**Background**

We build research and trial machines to order, each for a single customer. Customers who handle freight and stores are asking for a full-body powered exoskeleton suit. A trained person puts it on, takes up boxes with its arms and walks with them, while the suit carries the weight to the floor. We expect to build five a year. We have a general workshop for metal, plastics and electronics. Outside suppliers do casting, forging, moulding, composites, heat treatment, finishing and sewing.

**Goals**

- Carry 20 kg (200 N) on each arm, close to the body with the forearms level.
- Reach 550 mm ahead of the shoulder with that load, during a lift only.
- Walk loaded at about 2 km/h, and step up 60 mm on one leg.
- Soften a hard landing, but don't sag in a loaded walk, where a step brings up to 1.5 times the standing load.
- Follow the wearer's movements without his having to push the load.
- Work for half an hour on a charge, without a supply cable.

**Constraints**

- Mass 34 kg with its energy store; 48 V supply.
- Pass a gap of 1.3 m with the arms hanging and empty.
- Fit wearers in their own work boots, with knees 500 to 530 mm above the floor, hips 420 to 430 mm above the knees and 340 to 390 mm across.
- Dry indoor floors, with cross slopes up to 10 degrees.
- An emergency stop, within reach of wearer and helper, takes the power off. It must not drop the load or lock a leg in mid-stride, and one broken wire must not defeat it.
- Hang empty from an overhead hoist when parked.

---

**What the load asks of each joint**

I start at the hand. If the load sits 316 mm from the elbow, a level forearm needs 200 N × 0.316 m = 63 N m, plus about 3 for its own weight. With the upper arm hanging, the shoulder sees the same. At full reach the lever is 305 + 316 = 621 mm, so the load alone asks 124 N m, and the arm adds roughly 14.

The legs carry the suit too. My tally by limb comes to about 39 kg, not 34, so I size them for 79 kg, or 775 N on one foot. With the ankle under the hip, the longest leg setting and the knee bent 20 degrees, the knee stands 76 mm off the load line: 59 N m. A 60 mm step bends it about 43 degrees and asks 123 N m.

Which joints get motors? Three in each arm and one in each knee make eight. Driven hips would make ten, at nearly 2 kg each, on a suit that is already too heavy. I leave the hips free and accept the consequence. The payload's forward moment about them, 400 N × 0.336 m = 134 N m while carrying and 256 at full reach, goes through the harness into the wearer. The suit takes the weight off him, not that moment. That can hurt his back, so hip drives and their supply have to be worked out after all, each drive strong enough for the whole 134 N m on one leg, twice an arm drive's rating. The ankles stay free, so part of the moment still reaches his legs through the cuffs, and how much has to be measured.

**A drive slim enough to stand beside a man**

All eight drives share one gear size, so case, hub and adapter are each made eight times alike. A strain-wave gear of 160 to 1 alone would need 67 / (160 × 0.65) = 0.64 N m from the motor, and a 40 mm motor gives 0.24. A bigger motor would weigh more. A 3 to 1 planetary stage ahead of the gear costs 22 mm of length and gives 0.24 × 480 × 0.9 × 0.65 = 67 N m, with the gear's limit at 176. The knees turn faster: 400 to 1 and a quicker winding give 60 N m, a peak of 157 and 200 degrees a second.

One crossed-roller bearing, 50 × 80 × 13, carries each output. Arm motors have spring brakes. Knee motors have none, because a brake would lock a leg in mid-stride; a relay loads their windings with resistors, and the knee sinks against damping.

**Legs that carry, and give only when they must**

A sliding thigh on a spring is the obvious cushion. On one leg, though, about 650 N of frame, arms and payload stands up to 219 mm inboard of the hip, and the raised leg hangs another 60 N at twice that: 170 N m sideways. In a slide guided over 100 mm that is 1.7 kN at each end, which at a friction of 0.15 adds about 510 N of drag. I use two parallel bars on pins, 166 mm between centres, with a gas spring-damper across the long diagonal. The outer bar's pins stand 12 mm further out, which lengthens the spring's lever. With the thigh extended, a 2,500 N spring holds 2,500 × 128 / 243 = 1,320 N. The linkage carries about 730 N standing and 1,095 in a hard step, so an upright leg stays on its stop. Beyond that it gives 27 mm.

The hip turns on an upright pin, swings on a fore-and-aft pin and pitches on two taper roller bearings. The inward swing stop takes the sideways moment into the leg. It bends the 15 mm spindle, which is drilled for its screw, to 170,000 / 318 = 535 MPa, and to 800 in a hard step, hence hardened 42CrMo4. That is too near yield, and the upright pin is the same piece under the same moment. Both must be 20 mm thick, with larger bearings and bushes, and then see 255,000 / 775 = 329.

The ankle needs two axes for sloping floors: 35 degrees of pitch and 20 of roll each way. A post beside the boot stands on a 4 mm sole, so the load bypasses the foot. The sole ends at the arch, and a thin spring leaf bends under the toes.

The shank hangs on the knee's hub by a 10 mm disc, and runs down as a channel with 6 mm ribs. With 8 and 4 mm, a hard landing would put an estimated 475 MPa on its worst notch, close to the 500 at which 7075-T6 yields. The thicker disc has 10² / 8² = 1.56 times the section modulus, and the channel 1,050 / 618 = 1.70 times at its rib tips, so the notch sees about 475 / 1.56 = 304 MPa. I test that piece first.

**Frame and pieces**

The shoulder beam is a 60 × 30 × 3 box. At full reach each arm twists it with 200 N × 0.80 m = 160 N m, or 17 MPa in a closed section, and more beside its bolt holes. The side bars below it are 15 mm 7075 plate; the load bends them to about 200 MPa across the two lower beam bolts. A 3 mm plate ties them together and anchors the straps.

At five suits a year, moulds and forging dies have no place. Bars, forks, blocks and knee plates are milled from 7075-T6, with corner radii a cutter can leave. Hubs, cases, adapters and pins are turned, with the seats that must run true cut in one chucking where they can be reached together. Forearm and shoulder link are cut by laser and bent, and their hub seats are machined after bending. Dowels are pressed into the hub and slip into the link with 0.05 mm of room, because the two pieces are reamed apart. Covers and cuffs are printed in PA12 powder, which gives closed, curved shapes without tools. Pads and webbing are cut flat.

Rows of holes fit the wearer: three settings at the hips, three at the thigh, four at the shank.

**Energy, leads and stopping**

A 48 V, 10 Ah pack holds 480 Wh, which allows a mean of 960 W over half an hour. The drives' supply limits add up to 6 × 6 + 2 × 12 = 60 A. The pack gives 70, but its own fuse is rated 60, and computer, brakes, the drives' logic and the 24 V converter draw about 1.4 A more. The arms' limits must come down to 5.5 A each, for 58.4 in all. Servo drives, computer and power board ride with it in a box on the back.

Each grip stands on a force sensor, while the load holder is screwed to the forearm, so the payload never enters the steering signal. Two separate stop loops run through both thumb stops, the stop button and a socket for the helper's remote stop. Either loop takes the torque off every drive. Leads run under the covers or through guide eyes, with slack at each joint. The eyes are slit, so a lead goes in sideways with its plug on.

**Assembly and service**

Each drive is built and closed on the bench. Beam, side bars and back plate come first, then the hip brackets. The legs are pinned on, the arms bolted to the beam, and box and harness follow. An arm's link comes off its hub by eight screws, under a cap. The knee shell is awkward: the thigh brace must come off before it.

**Against the brief**

- 20 kg an arm, carried close: not shown. With the load at the middle of its holder it takes 66 to 67 N m against 67 rated, on estimates of the arm's weight and the gear's losses, and a box that sits further out overloads the elbow. The holder must move 30 mm toward the elbow, for 57 + 3 = 60 N m and still 591 mm of reach, and a warm drive has to hold that on test.
- Reach: met, 621 mm; about 138 N m against a 176 peak, for a lift only.
- 60 mm step: met with the ankle under the hip, 123 N m against a 157 peak, or 123 × 83 / 79 = 129 with 4 kg of hip drives. From about 55 degrees of bend one knee can't raise the load alone, so stairs need the wearer's help.
- Walking at 2 km/h: to be tested. On one leg, 20 degrees of bend already takes 59 of the knee's rated 60 N m, and 4 kg of hip drives make that 59 × 83 / 79 = 62, heavier ones more. So the control must keep the standing knee straighter: 15 degrees takes 814 N × 0.057 m = 46 N m.
- Landing: 27 mm of give, but with the foot 7 degrees inboard only from 2,620 N, 3.6 times the standing load, and from about 3,280 N once the outer bar's pins are moved as below; to be tested, and the bars slanted more if that is too hard.
- Sag: met with the leg upright, and in a walk, where the foot stands inboard of the hip by the 7 degrees used in standing and the thigh yields only at 1,320 × sin 14° / sin 7° = 2,620 N. Missed in a hard step onto one leg set 5 degrees outboard, where it yields at 1,320 × sin 14° / sin 19° = 980 N. That stance is too wide for a walk, but with 4 kg of hip drives a hard step brings (730 + 39) × 1.5 = 1,154 N. So the outer bar's pins must stand 20 mm further out, not 12, and the same spring then holds 2,500 × 160 / 242 × sin 14° / sin 19° = 1,228 N there.
- Following the wearer: to be tested.
- Half an hour: to be tested.
- Mass: missed, about 39 kg against 34. Would you accept that, plus at least 4 for hip drives, and the knee dampers on top?
- 48 V: met.
- Gap: met, 2 × (300 + 95 + 69.5 + 113) = 1,155 mm with the arms plumb, and about 1,260 with them swung out 10 degrees, so that the hands clear the thighs.
- Fit: met in the legs and hips, with knees from 499 to 535, thighs from 415 to 435, and about 343 to 391 clear at the hips. The sole lifts the wearer by 10 mm, so the highest knees stand 5 mm above their axis, within the 6 mm that steps of 12 leave anyone. Boots wider than 84 mm at the heel don't fit the heel cup, so wider cups have to be printed and wider soles milled to carry them, and the back frame has one height only.
- Cross slope: met, 13 degrees left beyond the 7 used in standing.
- Stop: two loops, arm brakes and damped knees are in place; to be tested. Missed at the knees: at 1 N m per degree a second, 59 N m sinks one at 59 degrees a second, and a leg swung at 100 meets 100 N m, which all but locks it. Each needs a hydraulic damper in place of the resistors, held open while the power is on and, once it is off, gripping only a loaded leg.
- Hoist: met, two eyes of 75 kg each, pulled straight up, for the empty suit's 39 kg, or about 43 with hip drives. They aren't meant to catch a loaded wearer.

Two weak spots remain. The inward hip stop bears only about 10 mm beside its hinge pin, so a hard step puts 255 / 0.010 = 25 kN on pin and bushes. The stop must bear 30 mm above or below the pin, for 8.5 kN, because beside it the wearer's hip is in the way. In a hard landing the thigh bars open by up to 26 mm, and nothing guards that gap. A bellows has to cover it, and how it follows the bars and clears the leads beside them has to be worked out.

The model below doesn't yet have the hip drives and their supply, the thicker hip pins with their bearings and bushes, the hip stop's longer lever, the knee dampers, the bellows, the load holder's place nearer the elbow, the new place of the outer thigh bars' pins or the arms' lower current limits. We can't hand the suit over until they are made. The wider heel cups and soles aren't in it either, and a wearer with wider boots has to wait for them.

design.py (build123d, millimetres) builds the pieces and their assembly, and ends with product, the parts list, where each made piece names the folder of its shop programs. Its other words: bodies: what moves as one, the first standing still; joins: how the copies of a body hold; joints: a tree, each at 0 in the pose drawn; stops: copies that meet at the end of a range; loops: pins that close a linkage; couples: gears, screws, belts and cables; springs: their two ends; cables: drawn only; order: each copy with the way it comes from, and how far; show: about six seconds of the product at work; yearly: how many are made in a year; spec: the ratings, loads, sizes and flows of such a product; drives: what moves each axis; tools: tool points with their payload; balances: it walks, flies, swims or balances. Part 1 of 5:

FILE: design.py
"""Full-body electric load-carrying exoskeleton: two three-axis arms, two knee-driven legs, back frame and harness."""

import math
from collections import namedtuple
from functools import cache
from types import SimpleNamespace

from build123d import *


LEFT, RIGHT = 1, -1
SIDES = {LEFT: "left", RIGHT: "right"}

POSE = {LEFT: SimpleNamespace(swing=-5, pitch=2, elbow=77, hip_turn=0, hip_swing=-7, hip=8, knee=8, ankle=0, ankle_roll=7),
        RIGHT: SimpleNamespace(swing=-5, pitch=-10, elbow=60, hip_turn=0, hip_swing=-4, hip=54, knee=45, ankle=0, ankle_roll=7)}
RANGE = SimpleNamespace(swing=(-6, 60), pitch=(-30, 120), elbow=(0, 130),
                        hip_turn=(-30, 30), hip_swing=(-9, 30), hip=(-30, 90), knee=(0, 110), ankle=(-35, 35), ankle_roll=(-20, 20))

# Skeleton
SHOULDER_Z, SWING_X, SWING_Y = 1410, 300, 155  # the swing-out drive's output face
LINK_OUT = 95  # from the swing-out axis to the pitch drive's output face
UPPER_ARM, FOREARM = 305, 400
HIP_X, HIP_Y, HIP_Z, HIP_DROP = 195, 20, 972, 48  # hip hinge, and from it down to the pitch axis
ANKLE, ROLL_DROP, ROLL_Z = 400, 30, 66  # from the knee to the ankle's pitch axis, on to its roll axis, and on to the sole's underside
# Each leg is set to its wearer by rows of bolt holes: 343 to 391 between the hips, thighs of 415 to 435, and 499 to 535 from knee to floor
HIP_STEP, HIP_SETTINGS = 12, (0, 1, 2)
THIGH_STEP, THIGH_SETTINGS = 10, (-1, 0, 1)
SHANK_STEP, SHANK_SETTINGS = 12, (0, 1, 2, 3)

# Threads and fits
PITCH = {2.5: 0.45, 3: 0.5, 4: 0.7, 5: 0.8, 6: 1, 8: 1.25}
CLEAR = {2.5: 2.9, 3: 3.4, 4: 4.5, 5: 5.5, 6: 6.6, 8: 9}
CAP_HEAD = {2.5: (4.5, 2), 3: (5.5, 2.5), 4: (7, 3), 5: (8.5, 4), 6: (10, 5), 8: (13, 6)}  # ISO 4762: head, key
BUTTON_HEAD = {2.5: (4.7, 1.4, 1.5), 3: (5.7, 1.65, 2), 4: (7.6, 2.2, 2.5), 5: (9.5, 2.75, 3), 6: (10.5, 3.3, 4), 8: (14, 4.4, 5)}  # ISO 7380: head, height, key
CLINCH = {3: (4.2, 6.3, 1.5)}  # self-clinching nuts: hole, body, height
SLIP, LEAD = 0.03, 0.5  # play of a pilot, or of a pin that is bonded in; lead-in chamfer
DOWEL_PLAY = 0.05  # a dowel is pressed into one piece, and slips into the other

# Drives. z runs outward from the output face. The plate that carries the case lies just above that face.
PLATE_Z, PLATE_T, BEARING_Z = 1, 10, 9
CASE_Z = PLATE_Z + PLATE_T
CASE_SCREW, CASE_SCREWS, OUTPUT_SCREWS, SPLINE_SCREWS, CUP_SCREWS = 4, 8, 8, 12, 8
STOP_D, STOP_SLOT, STOP_MARGIN = 8, 9, 2  # the hard stops lie 2 degrees past the limit outputs
READER_L, READER_W, READER_GAP, READER_SCREW_X, READER_SCREW_Y, READER_FLOOR = 18, 16, 0.4, 14.5, 4.5, 6
MOTOR_D, MOTOR_SPIGOT, MOTOR_PCD, MOTOR_SEAL_D = 40, 26, 32, 18
GEARBOX_L, MOTOR_L, BRAKE_L, ENCODER_L, ANNULUS_R = 22, 58, 17, 9, 17.5
COLLAR_H, SLEEVE_SCREW_Z, OUTLET_Z, OUTLET_D, OUTLET_END = 7, 3.6, 13, 9, 31  # from the gearbox's face; the end of the motor lead's boot from the axis
SLEEVE_D, SLEEVE_BORE, SLEEVE_L, SLEEVE_TIP, SLEEVE_END, SLEEVE_SCREW = 50, 47.2, 113, 47, 2.5, 2.5
# A laminated shim under each ring of the output bearing is peeled until the measured stack stands 0.05 to 0.1 proud of its seat.
PEEL_T, NIP = 0.5, 0.08  # the screws press the split ring shut by that much; it is drawn clamped
SHIM_T = 0.15  # a friction shim under each cup, whose catalogue screws would slip at the rated load on bare metal
VENT_W, VENT_FROM, VENT_TO, VENT_OFF = 4, 40, 92, 9


def drive_sizes(**given):
    d = SimpleNamespace(**given)
    d.shoulder_z = BEARING_Z + d.bearing_w
    d.bearing_top = d.shoulder_z - NIP
    d.cup_z = d.shoulder_z + 3.5
    d.spline_z = d.cup_z + d.gear_l - d.spline_w - d.hub_rise
    d.spline_top = d.spline_z + d.spline_w
    d.rim_z = d.spline_z + 4
    d.motor_z = d.spline_top + d.hub_rise + 7
    d.flange_top = d.spline_top + 4.5
    d.boss_top = d.cup_z + 7 * 0.012 * d.teeth_d
    return d


# Strain-wave cup set 25 and crossed roller bearing 50 x 80 x 13: seats H7
GEAR = drive_sizes(name="25", spline_d=85, spline_w=10, spline_pcd=75, gear_l=37, teeth_d=63.5, boss_d=40, boss_bore=20, boss_pcd=30, gear_screw=4, hub_rise=5.2, hub_d=25.1,
                   shaft=11, key=4, key_rise=1.8, bearing_bore=50, bearing_d=80, bearing_w=13, roller_pcd=64.3, roller=4.9, ring_d=58, window=69, case_d=100, case_pcd=90,
                   case_bore=66, waist=84, rim=92, pilot=24, output_pcd=38, output_screw=5, dowel=4, plate_r=52, disc_r=54, spline_screw_l=25, cup_screw_l=16)
PILOT_H, CUP_RING_T = 3, 2.5
CASE_RELIEF, HUB_RELIEF = (6, 20), (16, 16)  # lightening holes: diameter, depth

# Each drive's strain-wave and planetary ratios, and how it sits in its plate: first case screw, stop pin (to either side), encoder reader and motor lead, in degrees
Seat = namedtuple("Seat", "ratio stage phase stop reader outlet")
SEAT = SimpleNamespace(swing=Seat(160, 3, 0, 18, 67.5, 0), pitch=Seat(160, 3, 22.5, -45, 0, 7.5),
                       elbow=Seat(160, 3, 0, 115, 157.5, 180), knee=Seat(100, 4, 22.5, -125, 180, 187.5))

# Back frame
SWING_SLANT, SWING_REACH, SWING_END_R, BEAM_BOLT, BEAM_DOWEL, BEAM_DOWEL_OFF = 45, 150, 42, 18, 5, 14
BEAM_H, BEAM_D, BEAM_WALL, BEAM_HALF = 60, 30, 3, 226
BEAM_RELIEFS, BEAM_RELIEF_D, BEAM_RELIEF_PITCH = 5, 25, 38  # lightening holes
BEAM_Y = SWING_Y + CASE_Z
BEAM_Z = SHOULDER_Z - SWING_REACH * math.sin(math.radians(SWING_SLANT))
BEAM_SWING_X = SWING_X - SWING_REACH * math.cos(math.radians(SWING_SLANT))
BAR_T, BAR_W, BAR_TOP_X, BAR_FOOT_X = 15, 28, 122, 160
BAR_BOLTS = [(BAR_TOP_X, BEAM_Z + BEAM_BOLT), (BAR_TOP_X - 9, BEAM_Z - BEAM_BOLT), (BAR_TOP_X + 9, BEAM_Z - BEAM_BOLT)]
HANGER_BOLTS_Z, BOLT_EDGE, BAR_FOOT_Z, BAR_END_Z = (HIP_Z + 18, HIP_Z + 60), 11, 1005, 961
BACK_SCREWS_Z, BOX_SCREWS_Z = (1250, 1160, 1098, 1045), (1228, 1075)
BACK_T, BACK_BOTTOM, BACK_TOP = 3, 984, 1388
BACK_WINDOWS, BACK_SPINE = [(1076, 72, 44), (1150, 72, 76), (1256, 84, 104)], 16  # lightening windows: height of the middle, width, height
BACK_Y = BEAM_Y - BAR_T - BACK_T
POST_X, POST_D, POST_H, POST_THREAD = 172, 16, 85, 16

# Arm
LINK_T, LINK_W, LINK_BEND = 10, 72, 50
UPPER_ARM_W = 68  # the plate under the shell
LINK_COVER_W, LINK_COVER_H, LINK_COVER_END, LINK_COVER_EYE = 66, 9, 100, 26  # the cover inside the link's bend, and its round opening
FORE_T, FORE_W, FORE_BEND, FORE_REACH = 8, 56, 12, 122
HAND_IN, SENSOR_D, SENSOR_L, SENSOR_PCD = 80, 40, 20, 26
GRIP_X, GRIP_D, GRIP_L, GRIP_DROP, GRIP_BORE, GRIP_FOOT = 326, 32, 110, 58, 22, 22
GRIP_CAP_L, GRIP_CAP_T, GRIP_CAP_PRESS, GRIP_WAY_X, GRIP_WAY_D, LEAD_GROMMET_D = 9, 3, 0.05, -9, 3.2, 5  # the cap that carries the thumb stop, and the way of its lead
BUTTON_D, BUTTON_DEPTH, SHROUD_D, SHROUD_H = 12, 18, 20, 6  # the thumb stop lies 2.5 below its shroud's rim
BRACKET_T, BRACKET_W, BRACKET_BEND = 4, 40, 6
HOOP_X, HOOP_W, HOOP_T, HOOP_D, HOOP_RISE, HOOP_FOOT, HOOP_PAD_T = 272, 44, 3, 98, 18, (34, 20), 5  # its middle lies so far above the grip's
HOLDER_X, HOLDER_L, HOLDER_T, HOLDER_BEND, HOLDER_UP, HOLDER_SHELF, HOLDER_SCREWS = 316, 150, 3, 4, 40, 42, (-52, 0, 52)
SLING_SLOT, SLING_OUT = (31, 5), 30  # in the shelf, for a 25 mm sling
AMPLIFIER_X, AMPLIFIER_SCREW = 160, 22

WALL = 2
SHOULDER_ROWS = [(-64, 27, 86), (-27, 64, 92), (27, 64, 92), (74, 45, 90), (90, 59, 89), (228, 46, 79)]  # along the arm, half width, height
SHOULDER_BEVEL, SHOULDER_COLLAR, SHELL_COLLAR = 11, 103, 6
ELBOW_R, KNEE_R, SWING_R = 55, 57, 68
ELBOW_NECK = [(-76, 45, 78), (-55, 43, 85), (-30, 45, 91), (-5, 47, 91)]
KNEE_NECK = [(-134, 32, 55), (-112, 34, 62), (-80, 35, 73), (-50, 35, 89), (-10, 40, 92)]
SWING_NECK = [(5, 62, 90), (35, 64, 90), (65, 62, 82), (98, 58, 66)]
FORE_SIDE = [(47, 37), (58, 5), (94, -37), (172, -37), (210, 2), (210, 37)]  # the forearm's cover from the side: along the arm, and downward
FORE_PLAN, FORE_EDGE = [(40, 39), (76, 39), (92, 56), (184, 56), (216, 29)], 4  # from above: along the arm, and outward; the radius of its edges
SHANK_BULGE = [(30, 36, 34), (72, 40, 25), (115, 49, 17), (157, 53, 14), (200, 53, 14)]
GUARD_BULGE = [(200.5, 53, 14), (290, 50, 14), (370, 49, 15.5), (450, 49, 19)]
GUARD_RIBS = (204, 400, 30, 3)  # from, to, off the middle, thickness
GUARD_TIP = (30, 18)  # half widths of the tongue that runs on below the roll axis
GUARD_WRAP = [(202, -86, 68), (280, -82, 63), (366, -77, 56)]  # along the shank, the leg's middle, radius
PILLARS = SimpleNamespace(shoulder=[(x, y) for x in (112, 205) for y in (-22, 22)], elbow=[(-66, -22), (-66, 22)], knee=[(-70, -16), (-70, 16)],
                          swing=[(72, -32), (72, 32)], fore=[(112, 0), (194, 0)], shank=[(88, 0), (190, 0)], guard=[(212, 0), (288, 0)])

# Hip and four-bar thigh
PIN_D, PIN_HEAD, BUSH_D, BUSH_L, BUSH_FLANGE, CLIP_GROOVE = 10, 2, 12, 7, 18, (8, 1.05)  # the groove takes a DIN 6799 8 clip
LUG_W, FORK_GAP, CHEEK, RELIEF_R = 36, 38.2, 6, 5.2
FORK_W = FORK_GAP + 2 * CHEEK
HIP_T, HIP_TOP, HIP_R, HIP_STOP_R, HIP_STOP_D, HIP_STOP_L, HIP_STOP_DEPTH, SPINDLE_HEAD = 26, 11, 24, 27, 6, 14, 6, 3
HIP_BEARING, HIP_CUP_W, HIP_CONE_W, HIP_RACE, HIP_SEAT, HIP_SEAL_T = (15, 35, 11.75), 10, 11, (13.4, 15.7), 34.98, 0.3  # 30202, in an N7 seat; its raceway's two radii
HIP_SEAT_DEPTH, HIP_LAND_D = HIP_BEARING[2] + HIP_SEAL_T, 29
HIP_SPACER, SPINDLE_PILOT, SPINDLE_THREAD = (15.1, 21), 18, 14  # bore and outside of spacer and shim; how far the spindle enters the end block
HIP_RING, HINGE_RING, HINGE_PAD = (23, 30, 2.5), (14, 22, 5), (-27, -14)  # magnetic rings round the heads of spindle and hinge pin; the seat of the hinge's reader
FORK_TOP, FORK_SCREW_Z, FORK_SCREW_WELL = 44, 22.5, 14.5
TURN_BUSH, TURN_PLAY, TURN_STOP_R, TURN_STOP_OUT = (15, 17, 12, 23), 0.1, 16, 5.5  # bore, outside, length, flange; end play at each flange
HANGER_Z, HANGER_R, HANGER_W, HANGER_FOOT = FORK_TOP + TURN_PLAY + 1, 16, 18, 26  # the hip bracket: its underside, nose, arm and foot
KINGPIN_Z = HANGER_Z + HIP_T / 2 + 1 + TURN_PLAY  # a hip spindle, head up, is the kingpin
BASE_Z, BOSS_TOP, TOP_PIN_X, TOP_PIN_Z, CHEEK_R = 15, 38, 30, 35, 13
THIGH_BAR, PIN_SPACING, SLANT, SLANT_LOADED, EYE_R, WEB_IN, WEB_OUT, HEEL = 166, 80, 14, 36, 11, 10.5, 13, 14
PIN_STAGGER = 12  # the outer bar's pins stand so far outboard of the inner bar's, which lengthens the gas spring's lever
SPRING_ROD, SPRING_TUBE, SPRING_EYE, SPRING_EYE_T, SPRING_END, SPRING_BODY = 14, 28, 20, 12, 32, (92, 152)  # a 14/28 gas spring; its tube from the upper pin
THIGH_EYE_SCREWS, THIGH_EYE_SCREW_Z = (100, 140), 4
BLOCK_WEB, BRIDGE_FROM, BLOCK_RELIEF, PIN_END = 1.6, 13, 14, 3.6  # a web closes each end block between its cheeks; a pin's end stands so far out
BASE_TOP = TOP_PIN_Z - CHEEK_R + BLOCK_WEB
LOW_PIN_X, LOW_PIN_Z = -154, -5  # from the knee's output face
TOP_PINS = [(TOP_PIN_X, TOP_PIN_Z + PIN_STAGGER), (TOP_PIN_X + PIN_SPACING, TOP_PIN_Z)]  # the outer bar's, then the inner bar's
LOW_PINS = [(LOW_PIN_X - PIN_SPACING, LOW_PIN_Z + PIN_STAGGER), (LOW_PIN_X, LOW_PIN_Z)]
SPRING_RUN, SPRING_RISE = THIGH_BAR * math.cos(math.radians(SLANT)) + PIN_SPACING, THIGH_BAR * math.sin(math.radians(SLANT)) - PIN_STAGGER
THIGH, KNEE_OUT, SPRING_L = TOP_PIN_X + SPRING_RUN - LOW_PIN_X, TOP_PIN_Z + PIN_STAGGER + SPRING_RISE - LOW_PIN_Z, math.hypot(SPRING_RUN, SPRING_RISE)
CRANK_FROM, CRANK_TO, CRANK_COVE, KNEE_PLATE_TOP, KNEE_PLATE_W, BLOCK_BOLT_X, BLOCK_BOLT_Y = -65, -75, 3, -117, 64, -101, 16
BLOCK_HOLES = [(BLOCK_BOLT_X + k * THIGH_STEP, way * BLOCK_BOLT_Y) for k in THIGH_SETTINGS for way in (1, -1)]
BLOCK_STEP_X = KNEE_PLATE_TOP - THIGH_STEP - 1

# Shank, ankle and brace
SHANK_T, SHANK_W, SHANK_NECK, SHANK_ROOT, SHANK_FLARE = 10, 44, 280, 60, (64, 100)  # the disc's thickness; the root's width, and where it narrows
# Below the knee shell the shank is a channel, open toward the leg, with a spine for its threads
SHANK_OUT, SHANK_STEP_R, SHANK_COVE, SHANK_RIB, SHANK_WEB, CHANNEL_X, SPINE_W, SPINE_Z = 10, 60, 4, 6, 3, 76, 14, 2
SHANK_END, SHANK_END_W = 364, 54  # it ends behind the ankle clasp
STRUT_T, STRUT_PLAY, STRUT_NECK, STRUT_W, STRUT_SCREWS_X = 12, 0.2, (296, 308), 24, (228, 252, 276)  # the strut slides in the channel
ANKLE_Z, ANKLE_GAP, ANKLE_CHEEK, ANKLE_TIP, PITCH_FLOOR = SPINE_Z - STRUT_T / 2, STRUT_T + 2.2, 5, 10, 12  # the cross's two forks, and how far the eyes reach into them
CROSS_W, ANKLE_PORT = ANKLE_GAP + 2 * ANKLE_CHEEK, 16
FOOT_POST_W, FOOT_POST_BASE, FOOT_POST_SCREW = 20, (56, 8), (5, 21)

# Foot: x outward from the roll axis, y rearward from the ankle
SOLE_T, TREAD_T, INSOLE_T, LEAF_T, TOE_TREAD_T = 4, 3, 3, 0.8, 6
FOOT_X, HEEL_Y, HEEL_R, SOLE_W, SOLE_FRONT, SOLE_TAB, TOE = -72, 30, 42, 104, -78, (13, 30), -192  # the boot's middle, the centre and radius of its heel
SWITCHES_Y, SWITCH_D, WIRE_WAY = (40, -122), 30, 4  # heel and ball
CUP_T, CUP_H, CUP_FLANK, CUP_SCREW_R = 3, 46, 34, 47
FOOT_STRAP_W, FOOT_STRAP_BEND, FOOT_STRAP_LAP, INSTEP_SCREW = 25, 2, 60, 24
Binding = namedtuple("Binding", "y wide high radius")  # a strap's place, and the boot's section there
INSTEP, TOE_CAP = Binding(-62, 88, 86, 40), Binding(-156, 88, 58, 34)
FOOT_LEAD_Y, FOOT_LEAD_Z = 12.5, 4.5  # in the shank's rear groove

# Cuffs
BRACE_T, THIGH_BAND, CALF_BAND = 4, (-162, -114, -103, 76), (128, 200, -88, 69)  # from, to, the leg's middle, radius
THIGH_STRAP_W, CALF_STRAP_W, BRACE_RIB, BRACE_GRIP, BRACE_FOOT_W = 38, 50, 3.5, 11, 54
CALF_FACE = CALF_BAND[2] + CALF_BAND[3] + BRACE_GRIP  # the calf screws' washers lie level with the cuff's outside, so that their heads clear the calf
CUFF_BAR, CUFF_SLOT, STRAP_RUN, STRAP_LAPS = 8, 5, 18, (35, 90)  # the bar and slot at each edge of a cuff; the sewn and the hooked lap, in degrees
BRACE_SHOULDER, BRACE_THREAD = 6, 8  # shoulder screw 5 x 6, M4
CUFF_RIVET_D, CUFF_RIVET_EDGE, CUFF_RIVETS = 3, 8, (-30, 0, 30)  # along the calf cuff's lower edge, in degrees from its front
BRACE_HINGE_Z, THIGH_SCREWS_X, CALF_SCREWS_X, CUFF_SWEEP, PAD_SWEEP = -154, (-98, -82), (142, 168), 230, 130
CLASP_BAND, CLASP_SCREWS_X, CLASP_SCREW_Y = (334, 362, -78, 49), (341, 356), 22

# Back box
BOX_W, BOX_H, BOX_D, BOX_T, BOX_Z, BOX_BEND, LID_LIP, LID_GAP, LID_PLAY = 320, 250, 84, 1.2, 1140, 1.5, 18, 1.3, 0.4
GROMMET_X, SWING_GROMMET_X, GROMMET_Z, GROMMET_D, GROMMET_BORE, LID_SCREW_X, LID_SCREW_Z = 132, 96, 48, 20, 15, 115, 76
GROMMETS = {90: (GROMMET_X, SWING_GROMMET_X), 270: (GROMMET_X,)}  # to either side: M20 glands in the top wall, grommets in the bottom one
BATTERY, BATTERY_Y, BATTERY_SCREW_X, BATTERY_SOCKETS = (200, 76, 74), -84, 113, [(-46, 46), (80, 56)]  # sockets for load and charger: across, depth
SERVO, SERVO_Y, SERVO_PITCH, SERVO_SCREW, SERVO_SOCKETS, SOCKET_H = (20, 58, 36), 88, 26, 22, (-23, -4, -13.5), 7  # sockets for supply, motor and bus
BOARD, BOARD_AT, BOARD_HOLE, BOARD_RISE = (130, 98, 1.6), (-82, 9), (60, 44), 8
BOARD_PLUGS = {"battery": (36, -25), "contactor": (56, -23), "coil": (39, -43), "start": (27, -43), "stop": (15, -43), "remote": (2, -43), "fan": (-10, -43), "right grip": (-25, -43), "left grip": (-45, -43),
               "computer": (-59, -17), "bus": (-59, 27), "resistor": (-10, 14), **{k: (12.5 * (k - 3.5), 43) for k in range(8)}}
CONTACTOR_AT, COMPUTER_AT, COMPUTER, COMPUTER_SCREW = (16, 4), (76, 4), (70, 84, 30), (28, 36)
CONTACTOR, CONTACTOR_SOCKET, COMPUTER_SOCKET, COMPUTER_BUS_X = (30, 44, 36), 11, (18, 34), -28
SERVO_HOLES, CONTACTOR_HOLES, RESISTOR_HOLES = [(0, -SERVO_SCREW), (0, SERVO_SCREW)], [(0, -16), (0, 16)], [(-18, 0), (18, 0)]
FAN_D, FAN_T, FAN_FLANGE, FAN_PITCH, FAN_AT = 60, 15, 4, 50, (0, 80)
STOP_AT, START_AT, SWITCH_AT, RESISTOR_AT = (-86, 34), (-48, 24), (-54, 58), (85, 35)  # on the side walls: height, depth
REMOTE_AT, REMOTE_D, CHARGE_AT, CHARGE_D, SOCKET_DEPTH = (8, 44), 12, (-22, 46), 16, 12  # neither socket takes the other's plug
FUSE_AT, FUSE_D, FUSE_DEPTH = (-12, 18), 12, 28
RESISTOR = (50, 29, 15)

# Cable ways
MOTOR_CABLE, GRIP_CABLE, SIGNAL_CABLE = 6, 4, 3
Clip = namedtuple("Clip", "name bore width t hole reach end screw screw_l washer_t")  # nylon P-clips; reach and end are counted from the cables' axis
CLIP = Clip("Cable clip", 13, 12, 1.4, 5.3, 14.5, 20.5, 5, 12, 1)
EYE_D, EYE_SLIT = 14, 5  # the cables are pressed into their guide eyes from the side, with their plugs on
LINK_CLIP_Z, BAR_CLIP, THIGH_EYE, SWING_EYE, ARM_WINDOW = 68, (166, 974), (sum(THIGH_EYE_SCREWS) / 2, 37, 2), (86, 82, 26), (135, 45)
HIP_LOOP = {LEFT: (188, 160), RIGHT: (120, 160)}  # down and behind the thigh: from clip to eye each leg has 470 of cable, for the hip's whole range

# Harness
WEBBING_T, BUCKLE_BAR_R, LOCK_BAR_R, LOCK_SLOPE, PLY = 1.5, 2.5, 2, 45, 1.6  # a strap's end comes down at that slope, and lies one ply above the strap
# Each strap passes round a bar between two slots of the back plate, and is box-stitched to itself over 1.5 times its width
ANCHOR_BAR, ANCHOR_SLOT, ANCHOR_PLAY, ANCHOR_EDGE, SEWN_LAP = 12, 7, 1, 1, 1.5
STRAP_Y = BACK_Y - PLY  # the sewn end lies between strap and plate
PAD_X, PAD_W, PAD_T, PAD_ANCHOR_Z, PAD_START_Z, PAD_TOP_Z, PAD_END_Z, CHEST_Y, CHEST_R = 118, 86, 15, 1352, 1397, 1488, 1222, -128, 135
PAD_HEM, PAD_ANCHOR_W, PAD_END_X, PAD_END_W = 4, 50, 92, 64  # the padding stands out round its cover; it sweeps inward and narrows to its end
TAPE_W, TAPE_END_Z, CHEST_W = 38, 1288, 38  # the webbing that is sewn along each shoulder strap, and the chest strap
CHEST_Z, BELLY_Z, BELT_Z = 1305, 1126, 1018
Girth = namedtuple("Girth", "width start side front back_r front_r spare")  # spare: degrees of the front bend that the free end covers
BELLY, BELT = Girth(38, 100, 158, -148, 36, 58, 10), Girth(50, 84, 170, -135, 62, 108, 40)  # the belt closes at any girth from 850 to 1200
BUCKLE_BAR_X = {38: 26, 50: 31}
SIDE_STRAP_Z, SIDE_STRAP_TILT, SIDE_STRAP_DROP = 1258, 27, 203
SIDE_STRAP_W, SIDE_STRAP_R, LADDER_AT, LADDER_PITCH = 38, 150, 22, 14  # the ladder lock down the side strap, and between its bars
KEEPER_L, BELT_KEEPER, SHOULDER_KEEPER = 12, 15, 7  # degrees from the front
TAIL_X, TAIL_L, TAIL_TILT = -84, 370, 6
BACK_PAD, WASHER_T = (184, 298, 20), 1


# ---------------------------------------------------------------- features

UP = (Align.CENTER, Align.CENTER, Align.MIN)
DOWN = (Align.CENTER, Align.CENTER, Align.MAX)
FLIP = Rot(180, 0, 0)
CUT = Mode.SUBTRACT


def sin(degrees):
    return math.sin(math.radians(degrees))


def cos(degrees):
    return math.cos(math.radians(degrees))


def frame(origin, x, z):
    return Location(Plane(origin, x_dir=x, z_dir=z))


def chamfered(profile):
    """Corners (r, z); a third number is a chamfer on that corner."""
    points = []
    for k, corner in enumerate(profile):
        here = Vector(*corner[:2])
        beside = [Vector(*profile[(k + way) % len(profile)][:2]) for way in (-1, 1)]
        points += [here + (other - here).normalized() * corner[2] for other in beside] if len(corner) > 2 else [here]
    return [(p.X, p.Y) for p in points]


def half_section(*profile):
    """The face that is revolved about z."""
    return Face(Wire.make_polygon([(r, 0, z) for r, z in chamfered(profile)]))


def cutter(*profile):
    return Solid.revolve(half_section(*profile), 360, Axis.Z)


def point(d):
    """Height of a 118 degree drill point."""
    return d / 2 / math.tan(math.radians(59))


def hole(d, depth):
    """Like all holes below, it runs down from each of the current locations."""
    add(cutter((0, 0), (d / 2, 0), (d / 2, -depth), (0, -depth)), mode=CUT)


def reamed(d, depth):
    """A blind dowel hole, whose drill goes 1 deeper."""
    core = d - 0.2
    add(cutter((0, 0), (d / 2, 0), (d / 2, -depth), (core / 2, -depth), (core / 2, -depth - 1), (0, -depth - 1 - point(core))), mode=CUT)


def tapped(size, depth):
    core, drilled = size - PITCH[size], depth + 3 * PITCH[size]
    add(cutter((0, 0), (size / 2, 0), (size / 2, -depth), (core / 2, -depth), (core / 2, -drilled), (0, -drilled - point(core))), mode=CUT)


def counterbored(d, depth, wide, deep):
    add(cutter((0, 0), (wide / 2, 0), (wide / 2, -deep), (d / 2, -deep), (d / 2, -depth), (0, -depth)), mode=CUT)


def countersunk(size, depth):
    r, wide = CLEAR[size] / 2, 1.12 * size
    add(cutter((0, 0), (wide, 0), (r, r - wide), (r, -depth), (0, -depth)), mode=CUT)


def bored(d, depth):
    """A fitting bore with its lead-in."""
    add(cutter((0, 0), (d / 2 + LEAD, 0), (d / 2, -LEAD), (d / 2, -depth), (0, -depth)), mode=CUT)


def blend(sketch, radius):
    """Rounds every sharp corner of the sketch's outline."""
    outline, corners = sketch.faces()[0].outer_wire(), []
    for vertex in outline.vertices():
        ways = [edge.tangent_at(end) for edge in outline.edges() for end in (0, 1) if (edge.position_at(end) - Vector(vertex)).length < 1e-4]
        if len(ways) == 2 and ways[0].cross(ways[1]).length > 0.01:
            corners.append(vertex)
    fillet(corners, radius)


def eyes(first_r, x, second_r):
    """Two round ends, at the origin and at x, with straight flanks between them."""
    lean = math.copysign(1, x) * (first_r - second_r) / abs(x)
    across = math.sqrt(1 - lean ** 2)
    with BuildSketch() as outline:
        Circle(first_r)
        with Locations((x, 0)):
            Circle(second_r)
        add(polygon((first_r * lean, first_r * across), (first_r * lean, -first_r * across), (x + second_r * lean, -second_r * across), (x + second_r * lean, second_r * across)))
    return outline.sketch


def polygon(*corners):
    """A face through the corners, taken counter-clockwise."""
    area = sum(a[0] * b[1] - a[1] * b[0] for a, b in zip(corners, corners[1:] + corners[:1]))
    return Face(Wire.make_polygon(corners if area > 0 else corners[::-1]))


def mirrored(*half):
    """A face that is symmetric about y."""
    return polygon(*half, *[(-x, y) for x, y in half[::-1] if x])


def arc_slot(radius, start, end, width):
    return SlotArc(Edge.make_circle(radius, start_angle=start, end_angle=end), width, mode=Mode.PRIVATE)


def stop_slot(d, span):
    """The curved slot for a drive's stop pin, opposite the link's neck."""
    half = (span[1] - span[0]) / 2 + STOP_MARGIN - math.degrees((STOP_SLOT - STOP_D) / d.case_pcd)
    with BuildSketch() as slot:
        add(arc_slot(d.case_pcd / 2, 180 - half, 180 + half, STOP_SLOT))
    return slot.sketch


# Sheet and webbing: a flat, its thickness, and the arms that fold from its base.
# An arm is (heading, where its first bend starts, [(angle, inner radius, straight after it), ...]); a positive angle folds up.
Sheet = namedtuple("Sheet", "flat t arms")


def k_factor(radius, t):
    return 0.38 if radius <= t else 0.43 if radius <= 3 * t else 0.5


def allowance(angle, radius, t):
    return math.radians(abs(angle)) * (radius + k_factor(radius, t) * t)


def developed(start, bends, t):
    return start + sum(allowance(angle, radius, t) + straight for angle, radius, straight in bends)


def fold(sheet):
    """The legs and bends of a folded sheet."""
    def band(flat, a, b):
        return (flat & Face(Wire.make_polygon([(a, -999), (b, -999), (b, 999), (a, 999)]))).faces()

    base, solids, lift = sheet.flat, [], Vector(0, 0, sheet.t)
    for heading, x, bends in sheet.arms:
        flat, place = Rot(0, 0, -heading) * sheet.flat, Rot(0, 0, heading)
        base = base - place * Face(Wire.make_polygon([(x, -999), (1999, -999), (1999, 999), (x, 999)]))
        for angle, radius, straight in bends:
            zone, centre = allowance(angle, radius, sheet.t), sheet.t + radius if angle > 0 else -radius
            for strip in band(flat, x + 0.01, x + zone - 0.01):
                y0, y1 = strip.bounding_box().min.Y, strip.bounding_box().max.Y
                section = Face(Wire.make_polygon([(x, y0, 0), (x, y1, 0), (x, y1, sheet.t), (x, y0, sheet.t)]))
                solids.append(place * Solid.revolve(section, abs(angle), Axis((x, 0, centre), (0, -angle, 0))))
            place = place * Pos(x, 0, centre) * Rot(0, -angle, 0) * Pos(-x - zone, 0, -centre)
            x += zone
            solids += [place * Solid.extrude(face, lift) for face in band(flat, x, x + straight)]
            x += straight
    return [Solid.extrude(face, lift) for face in base.faces()] + solids


def strip(width, t, first, bends, holes=(), hole_d=CLEAR[4], back=()):
    """A plain band along x that runs from -first, and bends from the origin on; back: the bends at its other end."""
    start, end = -developed(first, back, t), developed(0, bends, t)
    with BuildSketch() as flat:
        with Locations(((start + end) / 2, 0)):
            Rectangle(end - start, width)
        if holes:
            with Locations(*holes):
                Circle(hole_d / 2, mode=CUT)
    return Sheet(flat.sketch, t, [arm for arm in ((180, first, back), (0, 0, bends)) if arm[2]])


def lock_run(bar_r):
    """The slope on which webbing comes down from a bar onto itself, and how far from the bar it lands."""
    radii = bar_r + LOCK_BAR_R + WEBBING_T
    slope = (2 * bar_r + WEBBING_T - PLY - radii * (1 - cos(LOCK_SLOPE))) / sin(LOCK_SLOPE)
    return slope, radii * sin(LOCK_SLOPE) + slope * cos(LOCK_SLOPE)


def doubled(way, run, bar_r=BUCKLE_BAR_R, over=0):
    """The bends of webbing that turns round a bar, which is over wide, and lies back on itself as far as run."""
    slope, reach = lock_run(bar_r)
    turn = [(way * 180, bar_r, over), (way * LOCK_SLOPE, bar_r, slope)] if over else [(way * (180 + LOCK_SLOPE), bar_r, slope)]
    return [*turn, (-way * LOCK_SLOPE, LOCK_BAR_R, run - over - reach)]


def folded(sheet):
    with BuildPart() as piece:
        add(fold(sheet))
    return piece.part


def vault(x, half, top, floor, fullness=3.2):
    """A shell's section across x: upright flanks from the floor, closed by a full arch."""
    spring = max(top - min(half, 30), floor + 2)
    arch = [Vector(x, half * math.copysign(abs(cos(a)) ** (2 / fullness), cos(a)), spring + (top - spring) * sin(a) ** (2 / fullness)) for a in (10, 25, 45, 68, 84, 96, 112, 135, 155, 170)]
    points = [Vector(x, half, floor), Vector(x, half, (floor + spring) / 2), Vector(x, half, spring), *arch, Vector(x, -half, spring), Vector(x, -half, (floor + spring) / 2), Vector(x, -half, floor)]
    ways = [Vector(0, 0, way * (spring - floor) / 2) for way in (1, -1)]
    return Wire([Edge.make_spline(points, ways, parameters=list(range(len(points))), scale=False), Edge.make_line(points[-1], points[0])])


def fairing(rows, floor, wall=0, closed=(False, False)):
    """A smooth body through rows (x, half width, height); with a wall, the room inside it, open at the floor."""
    sections = []
    for k, (x, half, top) in enumerate(rows):
        a, b = rows[max(k - 1, 0)], rows[min(k + 1, len(rows) - 1)]
        side, roof = (wall * math.hypot(1, (b[i] - a[i]) / (b[0] - a[0])) for i in (1, 2))
        if wall and k in (0, len(rows) - 1):
            inward = 1 if k == 0 else -1
            shift = inward * (wall if closed[k > 0] else -0.3)
            x, half, top = x + shift, *(v + shift * (b[i] - a[i]) / (b[0] - a[0]) for i, v in ((1, half), (2, top)))
        sections.append(vault(x, half - side, top - roof, floor - bool(wall)))
    return Solid.make_loft(sections)


def faceted(rows, bevel, floor, wall=0):
    """A body of flat facets through rows (x, half width, height), shut at its first row; with a wall, the room inside it."""
    sections, line = [], [Vector(rows[0][0], 0), *(Vector(x, half) for x, half, _ in rows), Vector(rows[-1][0] + 1, rows[-1][1])]
    for k, (_, _, top) in enumerate(rows):
        before, after = ((q - p).normalized().cross(Vector(0, 0, 1)) for p, q in (line[k:k + 2], line[k + 1:k + 3]))
        corner = line[k + 1] + (before + after) * (wall / (1 + before.dot(after))) + Vector(wall * (k == len(rows) - 1), 0)
        x, half, high, edge, low = corner.X, corner.Y, top - wall, bevel - 0.5 * wall, floor - bool(wall)
        sections.append(Wire.make_polygon([(x, -half, low), (x, half, low), (x, half, high - edge), (x, half - edge, high), (x, edge - half, high), (x, -half, high - edge)]))
    return Solid.make_loft(sections, ruled=True)


def barrel(radius, shoulder, crown, floor, wall=0):
    """The round housing over a drive: a drum up to the shoulder, then a rounded cone that closes on the motor sleeve."""
    with BuildSketch(Plane.XZ) as section:
        add(polygon((0, floor - bool(wall)), (radius - wall, floor - bool(wall)), (radius - wall, shoulder - wall / 2), (SLEEVE_D / 2 + 7 - wall / 2, crown - wall), (0, crown - wall)))
        fillet(section.vertices().group_by(Axis.X)[-1].sort_by(Axis.Y)[-1], 16 - wall)
    return Solid.revolve(section.sketch.faces()[0], 360, Axis.Z)


def pillared(room, places, floor, d=8):
    """The room inside a shell, less the pillars that stand on its plate."""
    with BuildPart() as hollow:
        add(room)
        with Locations(*[(x, y, floor) for x, y in places]):
            Cylinder(d / 2, 120, align=UP, mode=CUT)
    return hollow.part


# ---------------------------------------------------------------- drives: made pieces

def gear_case_profile(d):
    flange = d.shoulder_z + 1
    return [(d.bearing_d / 2, CASE_Z, LEAD), (d.case_d / 2, CASE_Z, LEAD), (d.case_d / 2, flange, LEAD), (d.waist / 2, flange), (d.waist / 2, d.spline_z - 2), (d.rim / 2, d.spline_z - 2),
            (d.rim / 2, d.rim_z, 0.3), (d.spline_d / 2, d.rim_z, 0.3), (d.spline_d / 2, d.spline_z), (d.case_bore / 2, d.spline_z, LEAD), (d.case_bore / 2, d.spline_z - 16),
            (d.window / 2 + 1, d.spline_z - 18), (d.window / 2 + 1, d.bearing_top), (d.bearing_d / 2, d.bearing_top)]


def make_gear_case(d):
    with BuildPart() as case:
        revolve(half_section(*gear_case_profile(d)), Axis.Z)
        with Locations((0, 0, d.shoulder_z + 1)), PolarLocations(d.case_pcd / 2, CASE_SCREWS):
            hole(CASE_SCREW, d.shoulder_z + 1 - CASE_Z)
        with Locations((0, 0, d.spline_z)), PolarLocations(d.spline_pcd / 2, SPLINE_SCREWS):
            tapped(d.gear_screw, 3 * d.gear_screw)
        with Locations((0, 0, d.spline_z)), PolarLocations(d.spline_pcd / 2, SPLINE_SCREWS, 180 / SPLINE_SCREWS):
            hole(*CASE_RELIEF)
    return case.part


def output_hub_profile(d):
    pilot, spigot = (d.pilot - SLIP) / 2, (d.boss_bore - SLIP) / 2
    return [(0, -PILOT_H), (pilot, -PILOT_H, LEAD), (pilot, 0), (d.bearing_bore / 2, 0, LEAD), (d.bearing_bore / 2, d.bearing_top), (d.ring_d / 2, d.bearing_top),
            (d.ring_d / 2, d.cup_z - 1, LEAD), (d.boss_d / 2, d.cup_z - 1), (d.boss_d / 2, d.cup_z - SHIM_T), (spigot, d.cup_z - SHIM_T), (spigot, d.cup_z + 3, LEAD), (0, d.cup_z + 3)]


def make_output_hub(d):
    with BuildPart() as hub:
        revolve(half_section(*output_hub_profile(d)), Axis.Z)
        with Locations(FLIP):
            with PolarLocations(d.output_pcd / 2, OUTPUT_SCREWS, 22.5):
                tapped(d.output_screw, 2 * d.output_screw + 2)
            with PolarLocations(d.output_pcd / 2, 2, 90):
                reamed(d.dowel, 6)
        with Locations(Pos(0, 0, -PILOT_H) * FLIP):
            tapped(4, 10)
        with Locations((0, 0, d.cup_z - SHIM_T)), PolarLocations(d.boss_pcd / 2, CUP_SCREWS):
            tapped(d.gear_screw, 2 * d.gear_screw + 2.5)
        with Locations((0, 0, d.cup_z + 3)):
            hole(*HUB_RELIEF)
    return hub.part


def cup_ring_sheet(d):
    with BuildSketch() as flat:
        Circle(d.boss_d / 2)
        Circle(d.boss_bore / 2, mode=CUT)
        with PolarLocations(d.boss_pcd / 2, CUP_SCREWS):
            Circle(CLEAR[d.gear_screw] / 2, mode=CUT)
    return Sheet(flat.sketch, CUP_RING_T, [])


def make_cup_ring(d):
    return folded(cup_ring_sheet(d))


def make_friction_shim(d):
    return folded(cup_ring_sheet(d)._replace(t=SHIM_T))


def motor_adapter_profile(d):
    skirt, collar, seal = d.rim_z + 0.2, (SLEEVE_BORE - 0.1) / 2, d.motor_z - 6
    groove = d.spline_d / 2 + 2.1  # for the O-ring
    return [(groove, skirt), (d.rim / 2, skirt), (d.rim / 2, d.flange_top, LEAD), (SLEEVE_D / 2, d.flange_top), (SLEEVE_D / 2, d.motor_z), (collar, d.motor_z),
            (collar, d.motor_z + COLLAR_H, LEAD), (MOTOR_D / 2 + 0.15, d.motor_z + COLLAR_H, LEAD), (MOTOR_D / 2 + 0.15, d.motor_z), (MOTOR_SPIGOT / 2, d.motor_z, 0.3), (MOTOR_SPIGOT / 2, seal, 0.3),
            (MOTOR_D / 2, seal), (MOTOR_D / 2, d.spline_top + 1.5), (d.case_bore / 2, d.spline_top + 1.5), (d.case_bore / 2, d.spline_top), (d.spline_d / 2, d.spline_top), (d.spline_d / 2, skirt + 1, 0.3), (groove, skirt + 1)]


def make_motor_adapter(d):
    with BuildPart() as adapter:
        revolve(half_section(*motor_adapter_profile(d)), Axis.Z)
        with Locations((0, 0, d.flange_top)), PolarLocations(d.spline_pcd / 2, SPLINE_SCREWS):
            hole(CLEAR[d.gear_screw], d.flange_top - d.spline_top)
        with Locations((0, 0, d.motor_z)), PolarLocations(MOTOR_PCD / 2, 4, 45):
            hole(CLEAR[3], 6)
        with Locations(*sleeve_screw_places(d.motor_z)):
            hole(SLEEVE_SCREW, 6)
    return adapter.part


def sleeve_screw_places(z):
    return [frame((0, way * SLEEVE_D / 2, z + SLEEVE_SCREW_Z), (1, 0, 0), (0, way, 0)) for way in (1, -1)]


def motor_sleeve_profile():
    inside, tip = SLEEVE_L - SLEEVE_END, SLEEVE_TIP / 2 - (SLEEVE_D - SLEEVE_BORE) / 2
    return [(SLEEVE_BORE / 2, 0, LEAD), (SLEEVE_D / 2, 0, 0.3), (SLEEVE_D / 2, 50), (SLEEVE_TIP / 2, SLEEVE_L, 1.5), (0, SLEEVE_L), (0, inside), (tip, inside), (SLEEVE_BORE / 2, 50)]


def make_motor_sleeve(vented=False):
    with BuildPart() as sleeve:
        revolve(half_section(*motor_sleeve_profile()), Axis.Z)
        with Locations(*sleeve_screw_places(0)):
            hole(CLEAR[SLEEVE_SCREW], 4)
        with BuildSketch(Plane.YZ):  # open to the mouth, so that the sleeve slides over the motor's lead
            SlotCenterToCenter(2 * OUTLET_Z, OUTLET_D + 1, rotation=90)
        extrude(amount=SLEEVE_D, mode=CUT)
        for plane in (Plane.YZ, Plane.XZ) if vented else ():
            with BuildSketch(plane):
                with Locations(*[(y, (VENT_FROM + VENT_TO) / 2) for y in (-VENT_OFF, VENT_OFF)]):
                    SlotOverall(VENT_TO - VENT_FROM, VENT_W, rotation=90)
            extrude(amount=SLEEVE_D, both=True, mode=CUT)
    return sleeve.part


def reader_place(seat):
    return Rot(0, 0, seat.reader) * Pos(GEAR.ring_d / 2 + READER_GAP, 0, READER_FLOOR)


def reader_pocket(seat, at):
    with BuildSketch(Plane(at * reader_place(seat))) as pocket:
        with Locations((READER_L - 6, 0)):
            RectangleRounded(2 * READER_L + 4, READER_W + 1, 3.5)
    return pocket.sketch

def drive_seat(seat, at=Location()):
    """What a plate needs to carry a gear case: window, bearing recess, screws, stop pin holes and the encoder reader's pocket."""
    d = GEAR
    with Locations(at * Pos(0, 0, CASE_Z)):
        hole(d.window, PLATE_T)
        bored(d.bearing_d, CASE_Z - BEARING_Z + PEEL_T)
        with Locations(*[Rot(0, 0, way * seat.stop) * Pos(d.case_pcd / 2, 0, 0) for way in (1, -1)]):
            hole(STOP_D + SLIP, PLATE_T)
    with Locations(at * Pos(0, 0, PLATE_Z) * FLIP), PolarLocations(d.case_pcd / 2, CASE_SCREWS, seat.phase):
        counterbored(CLEAR[CASE_SCREW], PLATE_T, 8, 4.4)
    extrude(reader_pocket(seat, at), amount=PLATE_Z - READER_FLOOR, mode=CUT)
    with Locations(at * reader_place(seat) * FLIP):
        with Locations(*[(READER_SCREW_X, way * READER_SCREW_Y) for way in (1, -1)]):
            hole(2.5, CASE_Z - READER_FLOOR)
        if seat is not SEAT.swing:  # there the lead leaves over the rim
            with Locations((READER_L + 8, 0)):
                hole(12, CASE_Z - READER_FLOOR)


def output_seat(d, t, at):
    """What a driven link needs to sit on a hub: pilot bore, screw holes and dowel holes, entered from the hub's side."""
    with Locations(at):
        bored(d.pilot, t)
        with PolarLocations(d.output_pcd / 2, OUTPUT_SCREWS, 22.5):
            hole(CLEAR[d.output_screw], t)
        with PolarLocations(d.output_pcd / 2, 2, 90):
            hole(d.dowel + DOWEL_PLAY, t)


def shell_screw_holes(places, at=Location(), thicker=0):
    with Locations(at * Pos(0, 0, PLATE_Z - thicker) * FLIP), Locations(*places):
        counterbored(CLEAR[3], PLATE_T + thicker, 6.5, 4.4 + thicker)


def make_hub_cap(radius, high, link_t, ringed=False):
    """The dished cap over a hub's screws. Its rim lies on z = 0, and its post reaches down to the hub's pilot."""
    post, seat = PILOT_H - link_t, high - 3
    with BuildPart() as cap:
        for wall, mode in ((0, Mode.ADD), (WALL, CUT)):
            with BuildSketch(Plane.XZ) as section:
                add(polygon((wall * 3, 0), (radius - wall, 0), (radius - wall, 0.7 * high - wall), (0.72 * radius - wall / 2, high - wall), (wall * 3, high - wall)))
                fillet(section.vertices().group_by(Axis.X)[-1].sort_by(Axis.Y)[-1], 4 - wall)
            revolve(axis=Axis.Z, mode=mode)
        with Locations((0, 0, post)):
            Cylinder(6, -post, align=UP)
        if ringed:
            revolve(half_section((13, high), (20, high), (19, high + 2), (14, high + 2)), Axis.Z)
        with Locations((0, 0, high)):
            counterbored(CLEAR[4], high - post, 8.5, high - seat)
    return cap.part


# ---------------------------------------------------------------- drives: bought units

def make_circular_spline(d):
    with BuildPart() as ring:
        revolve(half_section((0.501 * d.teeth_d, 0), (d.spline_d / 2, 0, 0.7), (d.spline_d / 2, d.spline_w, 0.7), (0.501 * d.teeth_d, d.spline_w)), Axis.Z)
        with Locations((0, 0, d.spline_w)), PolarLocations(d.spline_pcd / 2, SPLINE_SCREWS):
            hole(d.gear_screw + 0.5, d.spline_w)
    return ring.part


def make_flexspline(d):
    r, t, low, boss, bore = 0.4965 * d.teeth_d, 0.012 * d.teeth_d, d.cup_z - d.spline_z, d.boss_d / 2, d.boss_bore / 2
    with BuildPart() as cup:
        revolve(half_section((bore, low), (boss, low), (boss, low + t / 2), (r - 4 * t, low + t / 2), (r - t / 2, low + 4 * t), (r - t / 2, -t), (r, 0), (r, d.spline_w), (r - 1.5 * t, d.spline_w),
                             (r - 1.5 * t, low + 4.5 * t), (r - 4.5 * t, low + 1.5 * t), (boss, low + 1.5 * t), (boss, low + 7 * t), (bore, low + 7 * t)), Axis.Z)
        with Locations((0, 0, low + 7 * t)), PolarLocations(d.boss_pcd / 2, CUP_SCREWS):
            hole(d.gear_screw + 0.5, 7 * t)
    return cup.part


def make_wave_generator(d):
    ball, track, face, top = 0.07 * d.teeth_d, 0.41 * d.teeth_d, d.spline_w - 0.3, d.spline_w + d.hub_rise
    with BuildPart() as plug:
        revolve(half_section((d.shaft / 2, 0), (0.475 * d.teeth_d, 0), (0.475 * d.teeth_d, face), (track + 0.55 * ball, face), (track + 0.55 * ball, face / 2), (track - 0.55 * ball, face / 2),
                             (track - 0.55 * ball, face), (d.hub_d / 2, face), (d.hub_d / 2, top), (d.shaft / 2, top)), Axis.Z)
        with Locations((0, 0, face / 2 + 0.2 * ball)), PolarLocations(track, 23):
            Sphere(ball / 2)
        with Locations((0, d.shaft / 4 + d.key_rise / 2, 0)):
            Box(d.key, d.shaft / 2 + d.key_rise, 3 * top, mode=CUT)
    return plug.part


def make_roller_ring(d, outer):
    """A ring of the crossed roller bearing; the row of rollers is the ridge on the inner one, and the two seals are the lips of the outer one."""
    p, h, w = d.roller_pcd / 2, 0.707 * d.roller, d.bearing_w - NIP
    with BuildPart() as ring:
        if outer:
            revolve(half_section((p - 0.22, 0), (d.bearing_d / 2, 0, 0.6), (d.bearing_d / 2, w, 0.6), (p - 0.22, w), (p - 0.22, w - 1), (p + 0.25, w - 1),
                                 (p + 0.25, w / 2 + h), (p + 0.25 + h, w / 2), (p + 0.25, w / 2 - h), (p + 0.25, 1), (p - 0.22, 1)), Axis.Z)
        else:
            revolve(half_section((d.bearing_bore / 2, 0, 0.6), (p - 0.25, 0), (p - 0.25, w / 2 - h), (p, w / 2 - h), (p + h, w / 2), (p, w / 2 + h), (p - 0.25, w / 2 + h), (p - 0.25, w), (d.bearing_bore / 2, w, 0.6)), Axis.Z)
    return ring.part


def make_ring(bore, outside, high):
    with BuildPart() as ring:
        Cylinder(outside / 2, high, align=UP)
        Cylinder(bore / 2, high, align=UP, mode=CUT)
    return ring.part


def make_encoder_reader():
    with BuildPart() as reader:
        Box(READER_L, READER_W, 4.5, align=(Align.MIN, Align.CENTER, Align.MAX))
        with Locations(Pos(0, 0, -4.5) * FLIP), Locations(*[(READER_SCREW_X, way * READER_SCREW_Y) for way in (1, -1)]):
            counterbored(CLEAR[2.5], 4.5, 5, 2.7)
    return reader.part


def make_gearbox_ring():
    """The planetary stage's case; like most parts of the gearmotor, it is drawn from the mounting face."""
    with BuildPart() as case:
        revolve(half_section((MOTOR_SEAL_D / 2 + 0.05, -2), ((MOTOR_SPIGOT - SLIP) / 2, -2, 0.3), ((MOTOR_SPIGOT - SLIP) / 2, 0), (MOTOR_D / 2, 0), (MOTOR_D / 2, GEARBOX_L), (ANNULUS_R, GEARBOX_L), (ANNULUS_R, 7), (MOTOR_SEAL_D / 2 + 0.05, 7)), Axis.Z)
        with Locations(FLIP), PolarLocations(MOTOR_PCD / 2, 4, 45):
            hole(3, 6)
    return case.part


def key_place(d):
    return frame((0, d.shaft / 2 + d.key_rise - 0.3 - d.key, -7 - (d.spline_w + d.hub_rise) / 2), (0, 0, 1), (0, 1, 0))


def make_gearbox_carrier(d, stage):
    end, sun = 0.2 - 7 - d.spline_w - d.hub_rise, ANNULUS_R / (stage - 1)
    with BuildPart() as carrier:
        revolve(half_section((0, end), (d.shaft / 2, end, 0.3), (d.shaft / 2, -7), (MOTOR_SEAL_D / 2, -7), (MOTOR_SEAL_D / 2, 7.1), (17.2, 7.1), (17.2, 10), (0, 10)), Axis.Z)
        with Locations((0, 0, 10)), PolarLocations((ANNULUS_R + sun) / 2, 3):
            Cylinder((ANNULUS_R - sun) / 2 - 0.1, 10.5, align=UP)
        with BuildSketch(Plane(key_place(d))):
            SlotOverall(10, d.key)
        extrude(amount=d.key, mode=CUT)
        with Locations(Pos(0, 0, end) * FLIP):
            hole(3, 9)
    return carrier.part


def make_key(d):
    with BuildPart() as key:
        with BuildSketch():
            SlotOverall(10, d.key)
        extrude(amount=d.key)
    return key.part


def make_motor_case(brake_l):
    """The wires of windings, brake and encoder run forward in a flat duct, and leave through a boot as the motor's own lead."""
    top = GEARBOX_L + MOTOR_L
    with BuildPart() as case:
        revolve(half_section((3.03, GEARBOX_L), (MOTOR_D / 2, GEARBOX_L), (MOTOR_D / 2, top), (3.03, top), (3.03, top - 4), (18.5, top - 4), (18.5, GEARBOX_L + 4), (3.03, GEARBOX_L + 4)), Axis.Z)
        duct = half_section((MOTOR_D / 2, COLLAR_H + 1), (MOTOR_D / 2 + 2, COLLAR_H + 1), (MOTOR_D / 2 + 2, top + brake_l), (MOTOR_D / 2, top + brake_l))
        revolve(duct.rotate(Axis.Z, -20), Axis.Z, 40)
        with Locations(frame((OUTLET_END, 0, OUTLET_Z), (0, 1, 0), (1, 0, 0))):
            Cylinder(OUTLET_D / 2, OUTLET_END - MOTOR_D / 2 - 1, align=DOWN)
    return case.part


def make_motor_stator():
    low, top = GEARBOX_L + 5, GEARBOX_L + MOTOR_L - 5
    with BuildPart() as stator:
        revolve(half_section((10.5, low, 1.5), (17, low, 1.5), (17, low + 5), (18.5, low + 5), (18.5, top - 5), (17, top - 5), (17, top, 1.5), (10.5, top, 1.5)), Axis.Z)
    return stator.part


def make_motor_rotor(stage, brake_l):
    """Sun pinion, magnet and shaft."""
    low, top, sun = GEARBOX_L + 9, GEARBOX_L + MOTOR_L, ANNULUS_R / (stage - 1)
    end = top + brake_l + ENCODER_L - 3
    with BuildPart() as rotor:
        revolve(half_section((0, 11), (sun, 11), (sun, GEARBOX_L - 0.1), (3, GEARBOX_L - 0.1), (3, low), (10, low), (10, top - 9), (3, top - 9), (3, end), (0, end)), Axis.Z)
    return rotor.part


def make_brake():
    with BuildPart() as brake:
        revolve(half_section((17, 0), (MOTOR_D / 2, 0), (MOTOR_D / 2, BRAKE_L, 1), (4, BRAKE_L), (4, 3.2), (17, 3.2)), Axis.Z)
    return brake.part


def make_motor_encoder():
    with BuildPart() as encoder:
        revolve(half_section((3.3, 0), (17, 0), (17, ENCODER_L, 1), (0, ENCODER_L), (0, ENCODER_L - 2.5), (3.3, ENCODER_L - 2.5)), Axis.Z)
    return encoder.part


def make_shaft_seal():
    with BuildPart() as seal:
        revolve(half_section((MOTOR_SEAL_D / 2, 0), (10.3, 0), (10.3, 2.5), (11.8, 2.5), (11.8, 0), (MOTOR_SPIGOT / 2, 0), (MOTOR_SPIGOT / 2, 4), (10, 4), (MOTOR_SEAL_D / 2, 1.2)), Axis.Z)
    return seal.part


def make_o_ring(d):
    with BuildPart() as ring:
        Torus(d.spline_d / 2 + 0.75, 0.75)
    return ring.part


# ---------------------------------------------------------------- standard parts

def socket(key, top, deep):
    with BuildSketch(Plane.XY.offset(top)) as hexagon:
        RegularPolygon(key / 2, 6, major_radius=False)
    extrude(hexagon.sketch, amount=-deep, mode=CUT)


def make_screw(standard, size, length):
    shank = [(0, -length), (size / 2, -length, 0.12 * size)]
    with BuildPart() as screw:
        if standard == "ISO4762":
            head, key = CAP_HEAD[size]
            revolve(half_section(*shank, (size / 2, 0), (head / 2, 0), (head / 2, size, 0.1 * size), (0, size)), Axis.Z)
            socket(key, size, 0.55 * size)
        elif standard == "ISO7380":
            head, high, key = BUTTON_HEAD[size]
            revolve(half_section(*shank, (size / 2, 0), (head / 2, 0), (head / 2, 0.15 * high), (0.42 * head, 0.6 * high), (0.28 * head, high), (0, high)), Axis.Z)
            socket(key, high, 0.6 * high)
        elif standard == "ISO10642":
            revolve(half_section(*shank, (size / 2, -0.62 * size), (1.12 * size, 0), (0, 0)), Axis.Z)
            socket(BUTTON_HEAD[size][2], 0, 0.4 * size)
        else:  # pan head, thread-forming
            revolve(half_section((0, -length), (0.3, -length), (size / 2, 2.3 - length), (size / 2, 0), (2.75, 0), (2.75, 2.4, 1), (0, 2.4)), Axis.Z)
            with Locations((0, 0, 2.4)):
                for turn in (0, 90):
                    Box(3, 0.7, 3, rotation=(0, 0, turn), mode=CUT)
    return screw.part


def make_dowel(d, length):
    with BuildPart() as dowel:
        revolve(half_section((0, 0), (d / 2, 0, 0.1 * d), (d / 2, length, 0.1 * d), (0, length)), Axis.Z)
    return dowel.part


def make_clinch_nut(size):
    """Its body stands on the sheet, and its shank reaches into the hole."""
    shank, body, high = CLINCH[size]
    with BuildPart() as nut:
        revolve(half_section((size / 2, -0.9), (shank / 2, -0.9), (shank / 2, 0), (body / 2, 0), (body / 2, high), (size / 2, high)), Axis.Z)
    return nut.part


def make_bush(bore, outside, length, flange):
    with BuildPart() as bush:
        revolve(half_section((bore / 2, 1 - length), (outside / 2, 1 - length, 0.3), (outside / 2, 0), (flange / 2, 0), (flange / 2, 1), (bore / 2, 1, LEAD)), Axis.Z)
    return bush.part


def make_taper_ring(outer):
    """Cup or cone of the taper roller bearing, with the cup's back on z = 0; the row of rollers is the ridge on the cone."""
    (bore, outside, width), (small, large) = HIP_BEARING, HIP_RACE
    face, rollers = width - HIP_CONE_W, [(small + (large - small) * z / HIP_CUP_W - 0.03, z) for z in (1.5, 9)]
    with BuildPart() as ring:
        if outer:
            revolve(half_section((small, 0), (outside / 2, 0, 0.6), (outside / 2, HIP_CUP_W), (large, HIP_CUP_W)), Axis.Z)
        else:
            revolve(half_section((bore / 2, face), (10.5, face), *rollers, (12, 10), (12, width), (bore / 2, width, 0.6)), Axis.Z)
    return ring.part


def make_e_clip():
    """DIN 6799 8, open toward -y."""
    with BuildPart() as clip:
        with BuildSketch():
            Circle(8)
            Circle(4, mode=CUT)
            add(polygon((-3.3, 0), (-3.3, -4), (-4.5, -9), (4.5, -9), (3.3, -4), (3.3, 0)), mode=CUT)
        extrude(amount=1)
    return clip.part


def make_eye_bolt():
    with BuildPart() as bolt:
        revolve(half_section((0, -13), (3, -13, 0.6), (3, 0), (10, 0), (10, 2.7), (2.3, 6), (0, 6)), Axis.Z)
        with Locations(Location((0, 0, 18), (90, 0, 0))):
            Torus(14, 4)
    return bolt.part


# ---------------------------------------------------------------- arm

def swing_plate_bolts():
    return [(SWING_REACH + BEAM_BOLT * math.sqrt(2) * cos(a), BEAM_BOLT * math.sqrt(2) * sin(a)) for a in (0, 90, 180, 270)]


SWING_DOWELS = [(SWING_REACH + way * BEAM_DOWEL_OFF, 0) for way in (1, -1)]


def make_swing_plate():
    with BuildPart() as plate:
        with BuildSketch(Plane.XY.offset(PLATE_Z)):
            add(eyes(GEAR.plate_r, SWING_REACH, SWING_END_R))
        extrude(amount=PLATE_T)
        drive_seat(SEAT.swing)
        shell_screw_holes(PILLARS.swing)
        with Locations((0, 0, CASE_Z)), Locations(*swing_plate_bolts()):
            hole(6, PLATE_T)
        with Locations((0, 0, CASE_Z)), Locations(*SWING_DOWELS):
            hole(BEAM_DOWEL, PLATE_T)
    return plate.part


PITCH_FACE = frame((LINK_OUT, 0, SWING_Y), (0, 0, -1), (1, 0, 0))  # the pitch drive's output face on the shoulder link
LINK_CLIP = frame((LINK_OUT, 0, LINK_CLIP_Z), (0, 0, -1), (1, 0, 0))

LINK_CENTRE = Pos(LINK_OUT - LINK_T - LINK_BEND, 0, LINK_T + LINK_BEND)  # of its bend
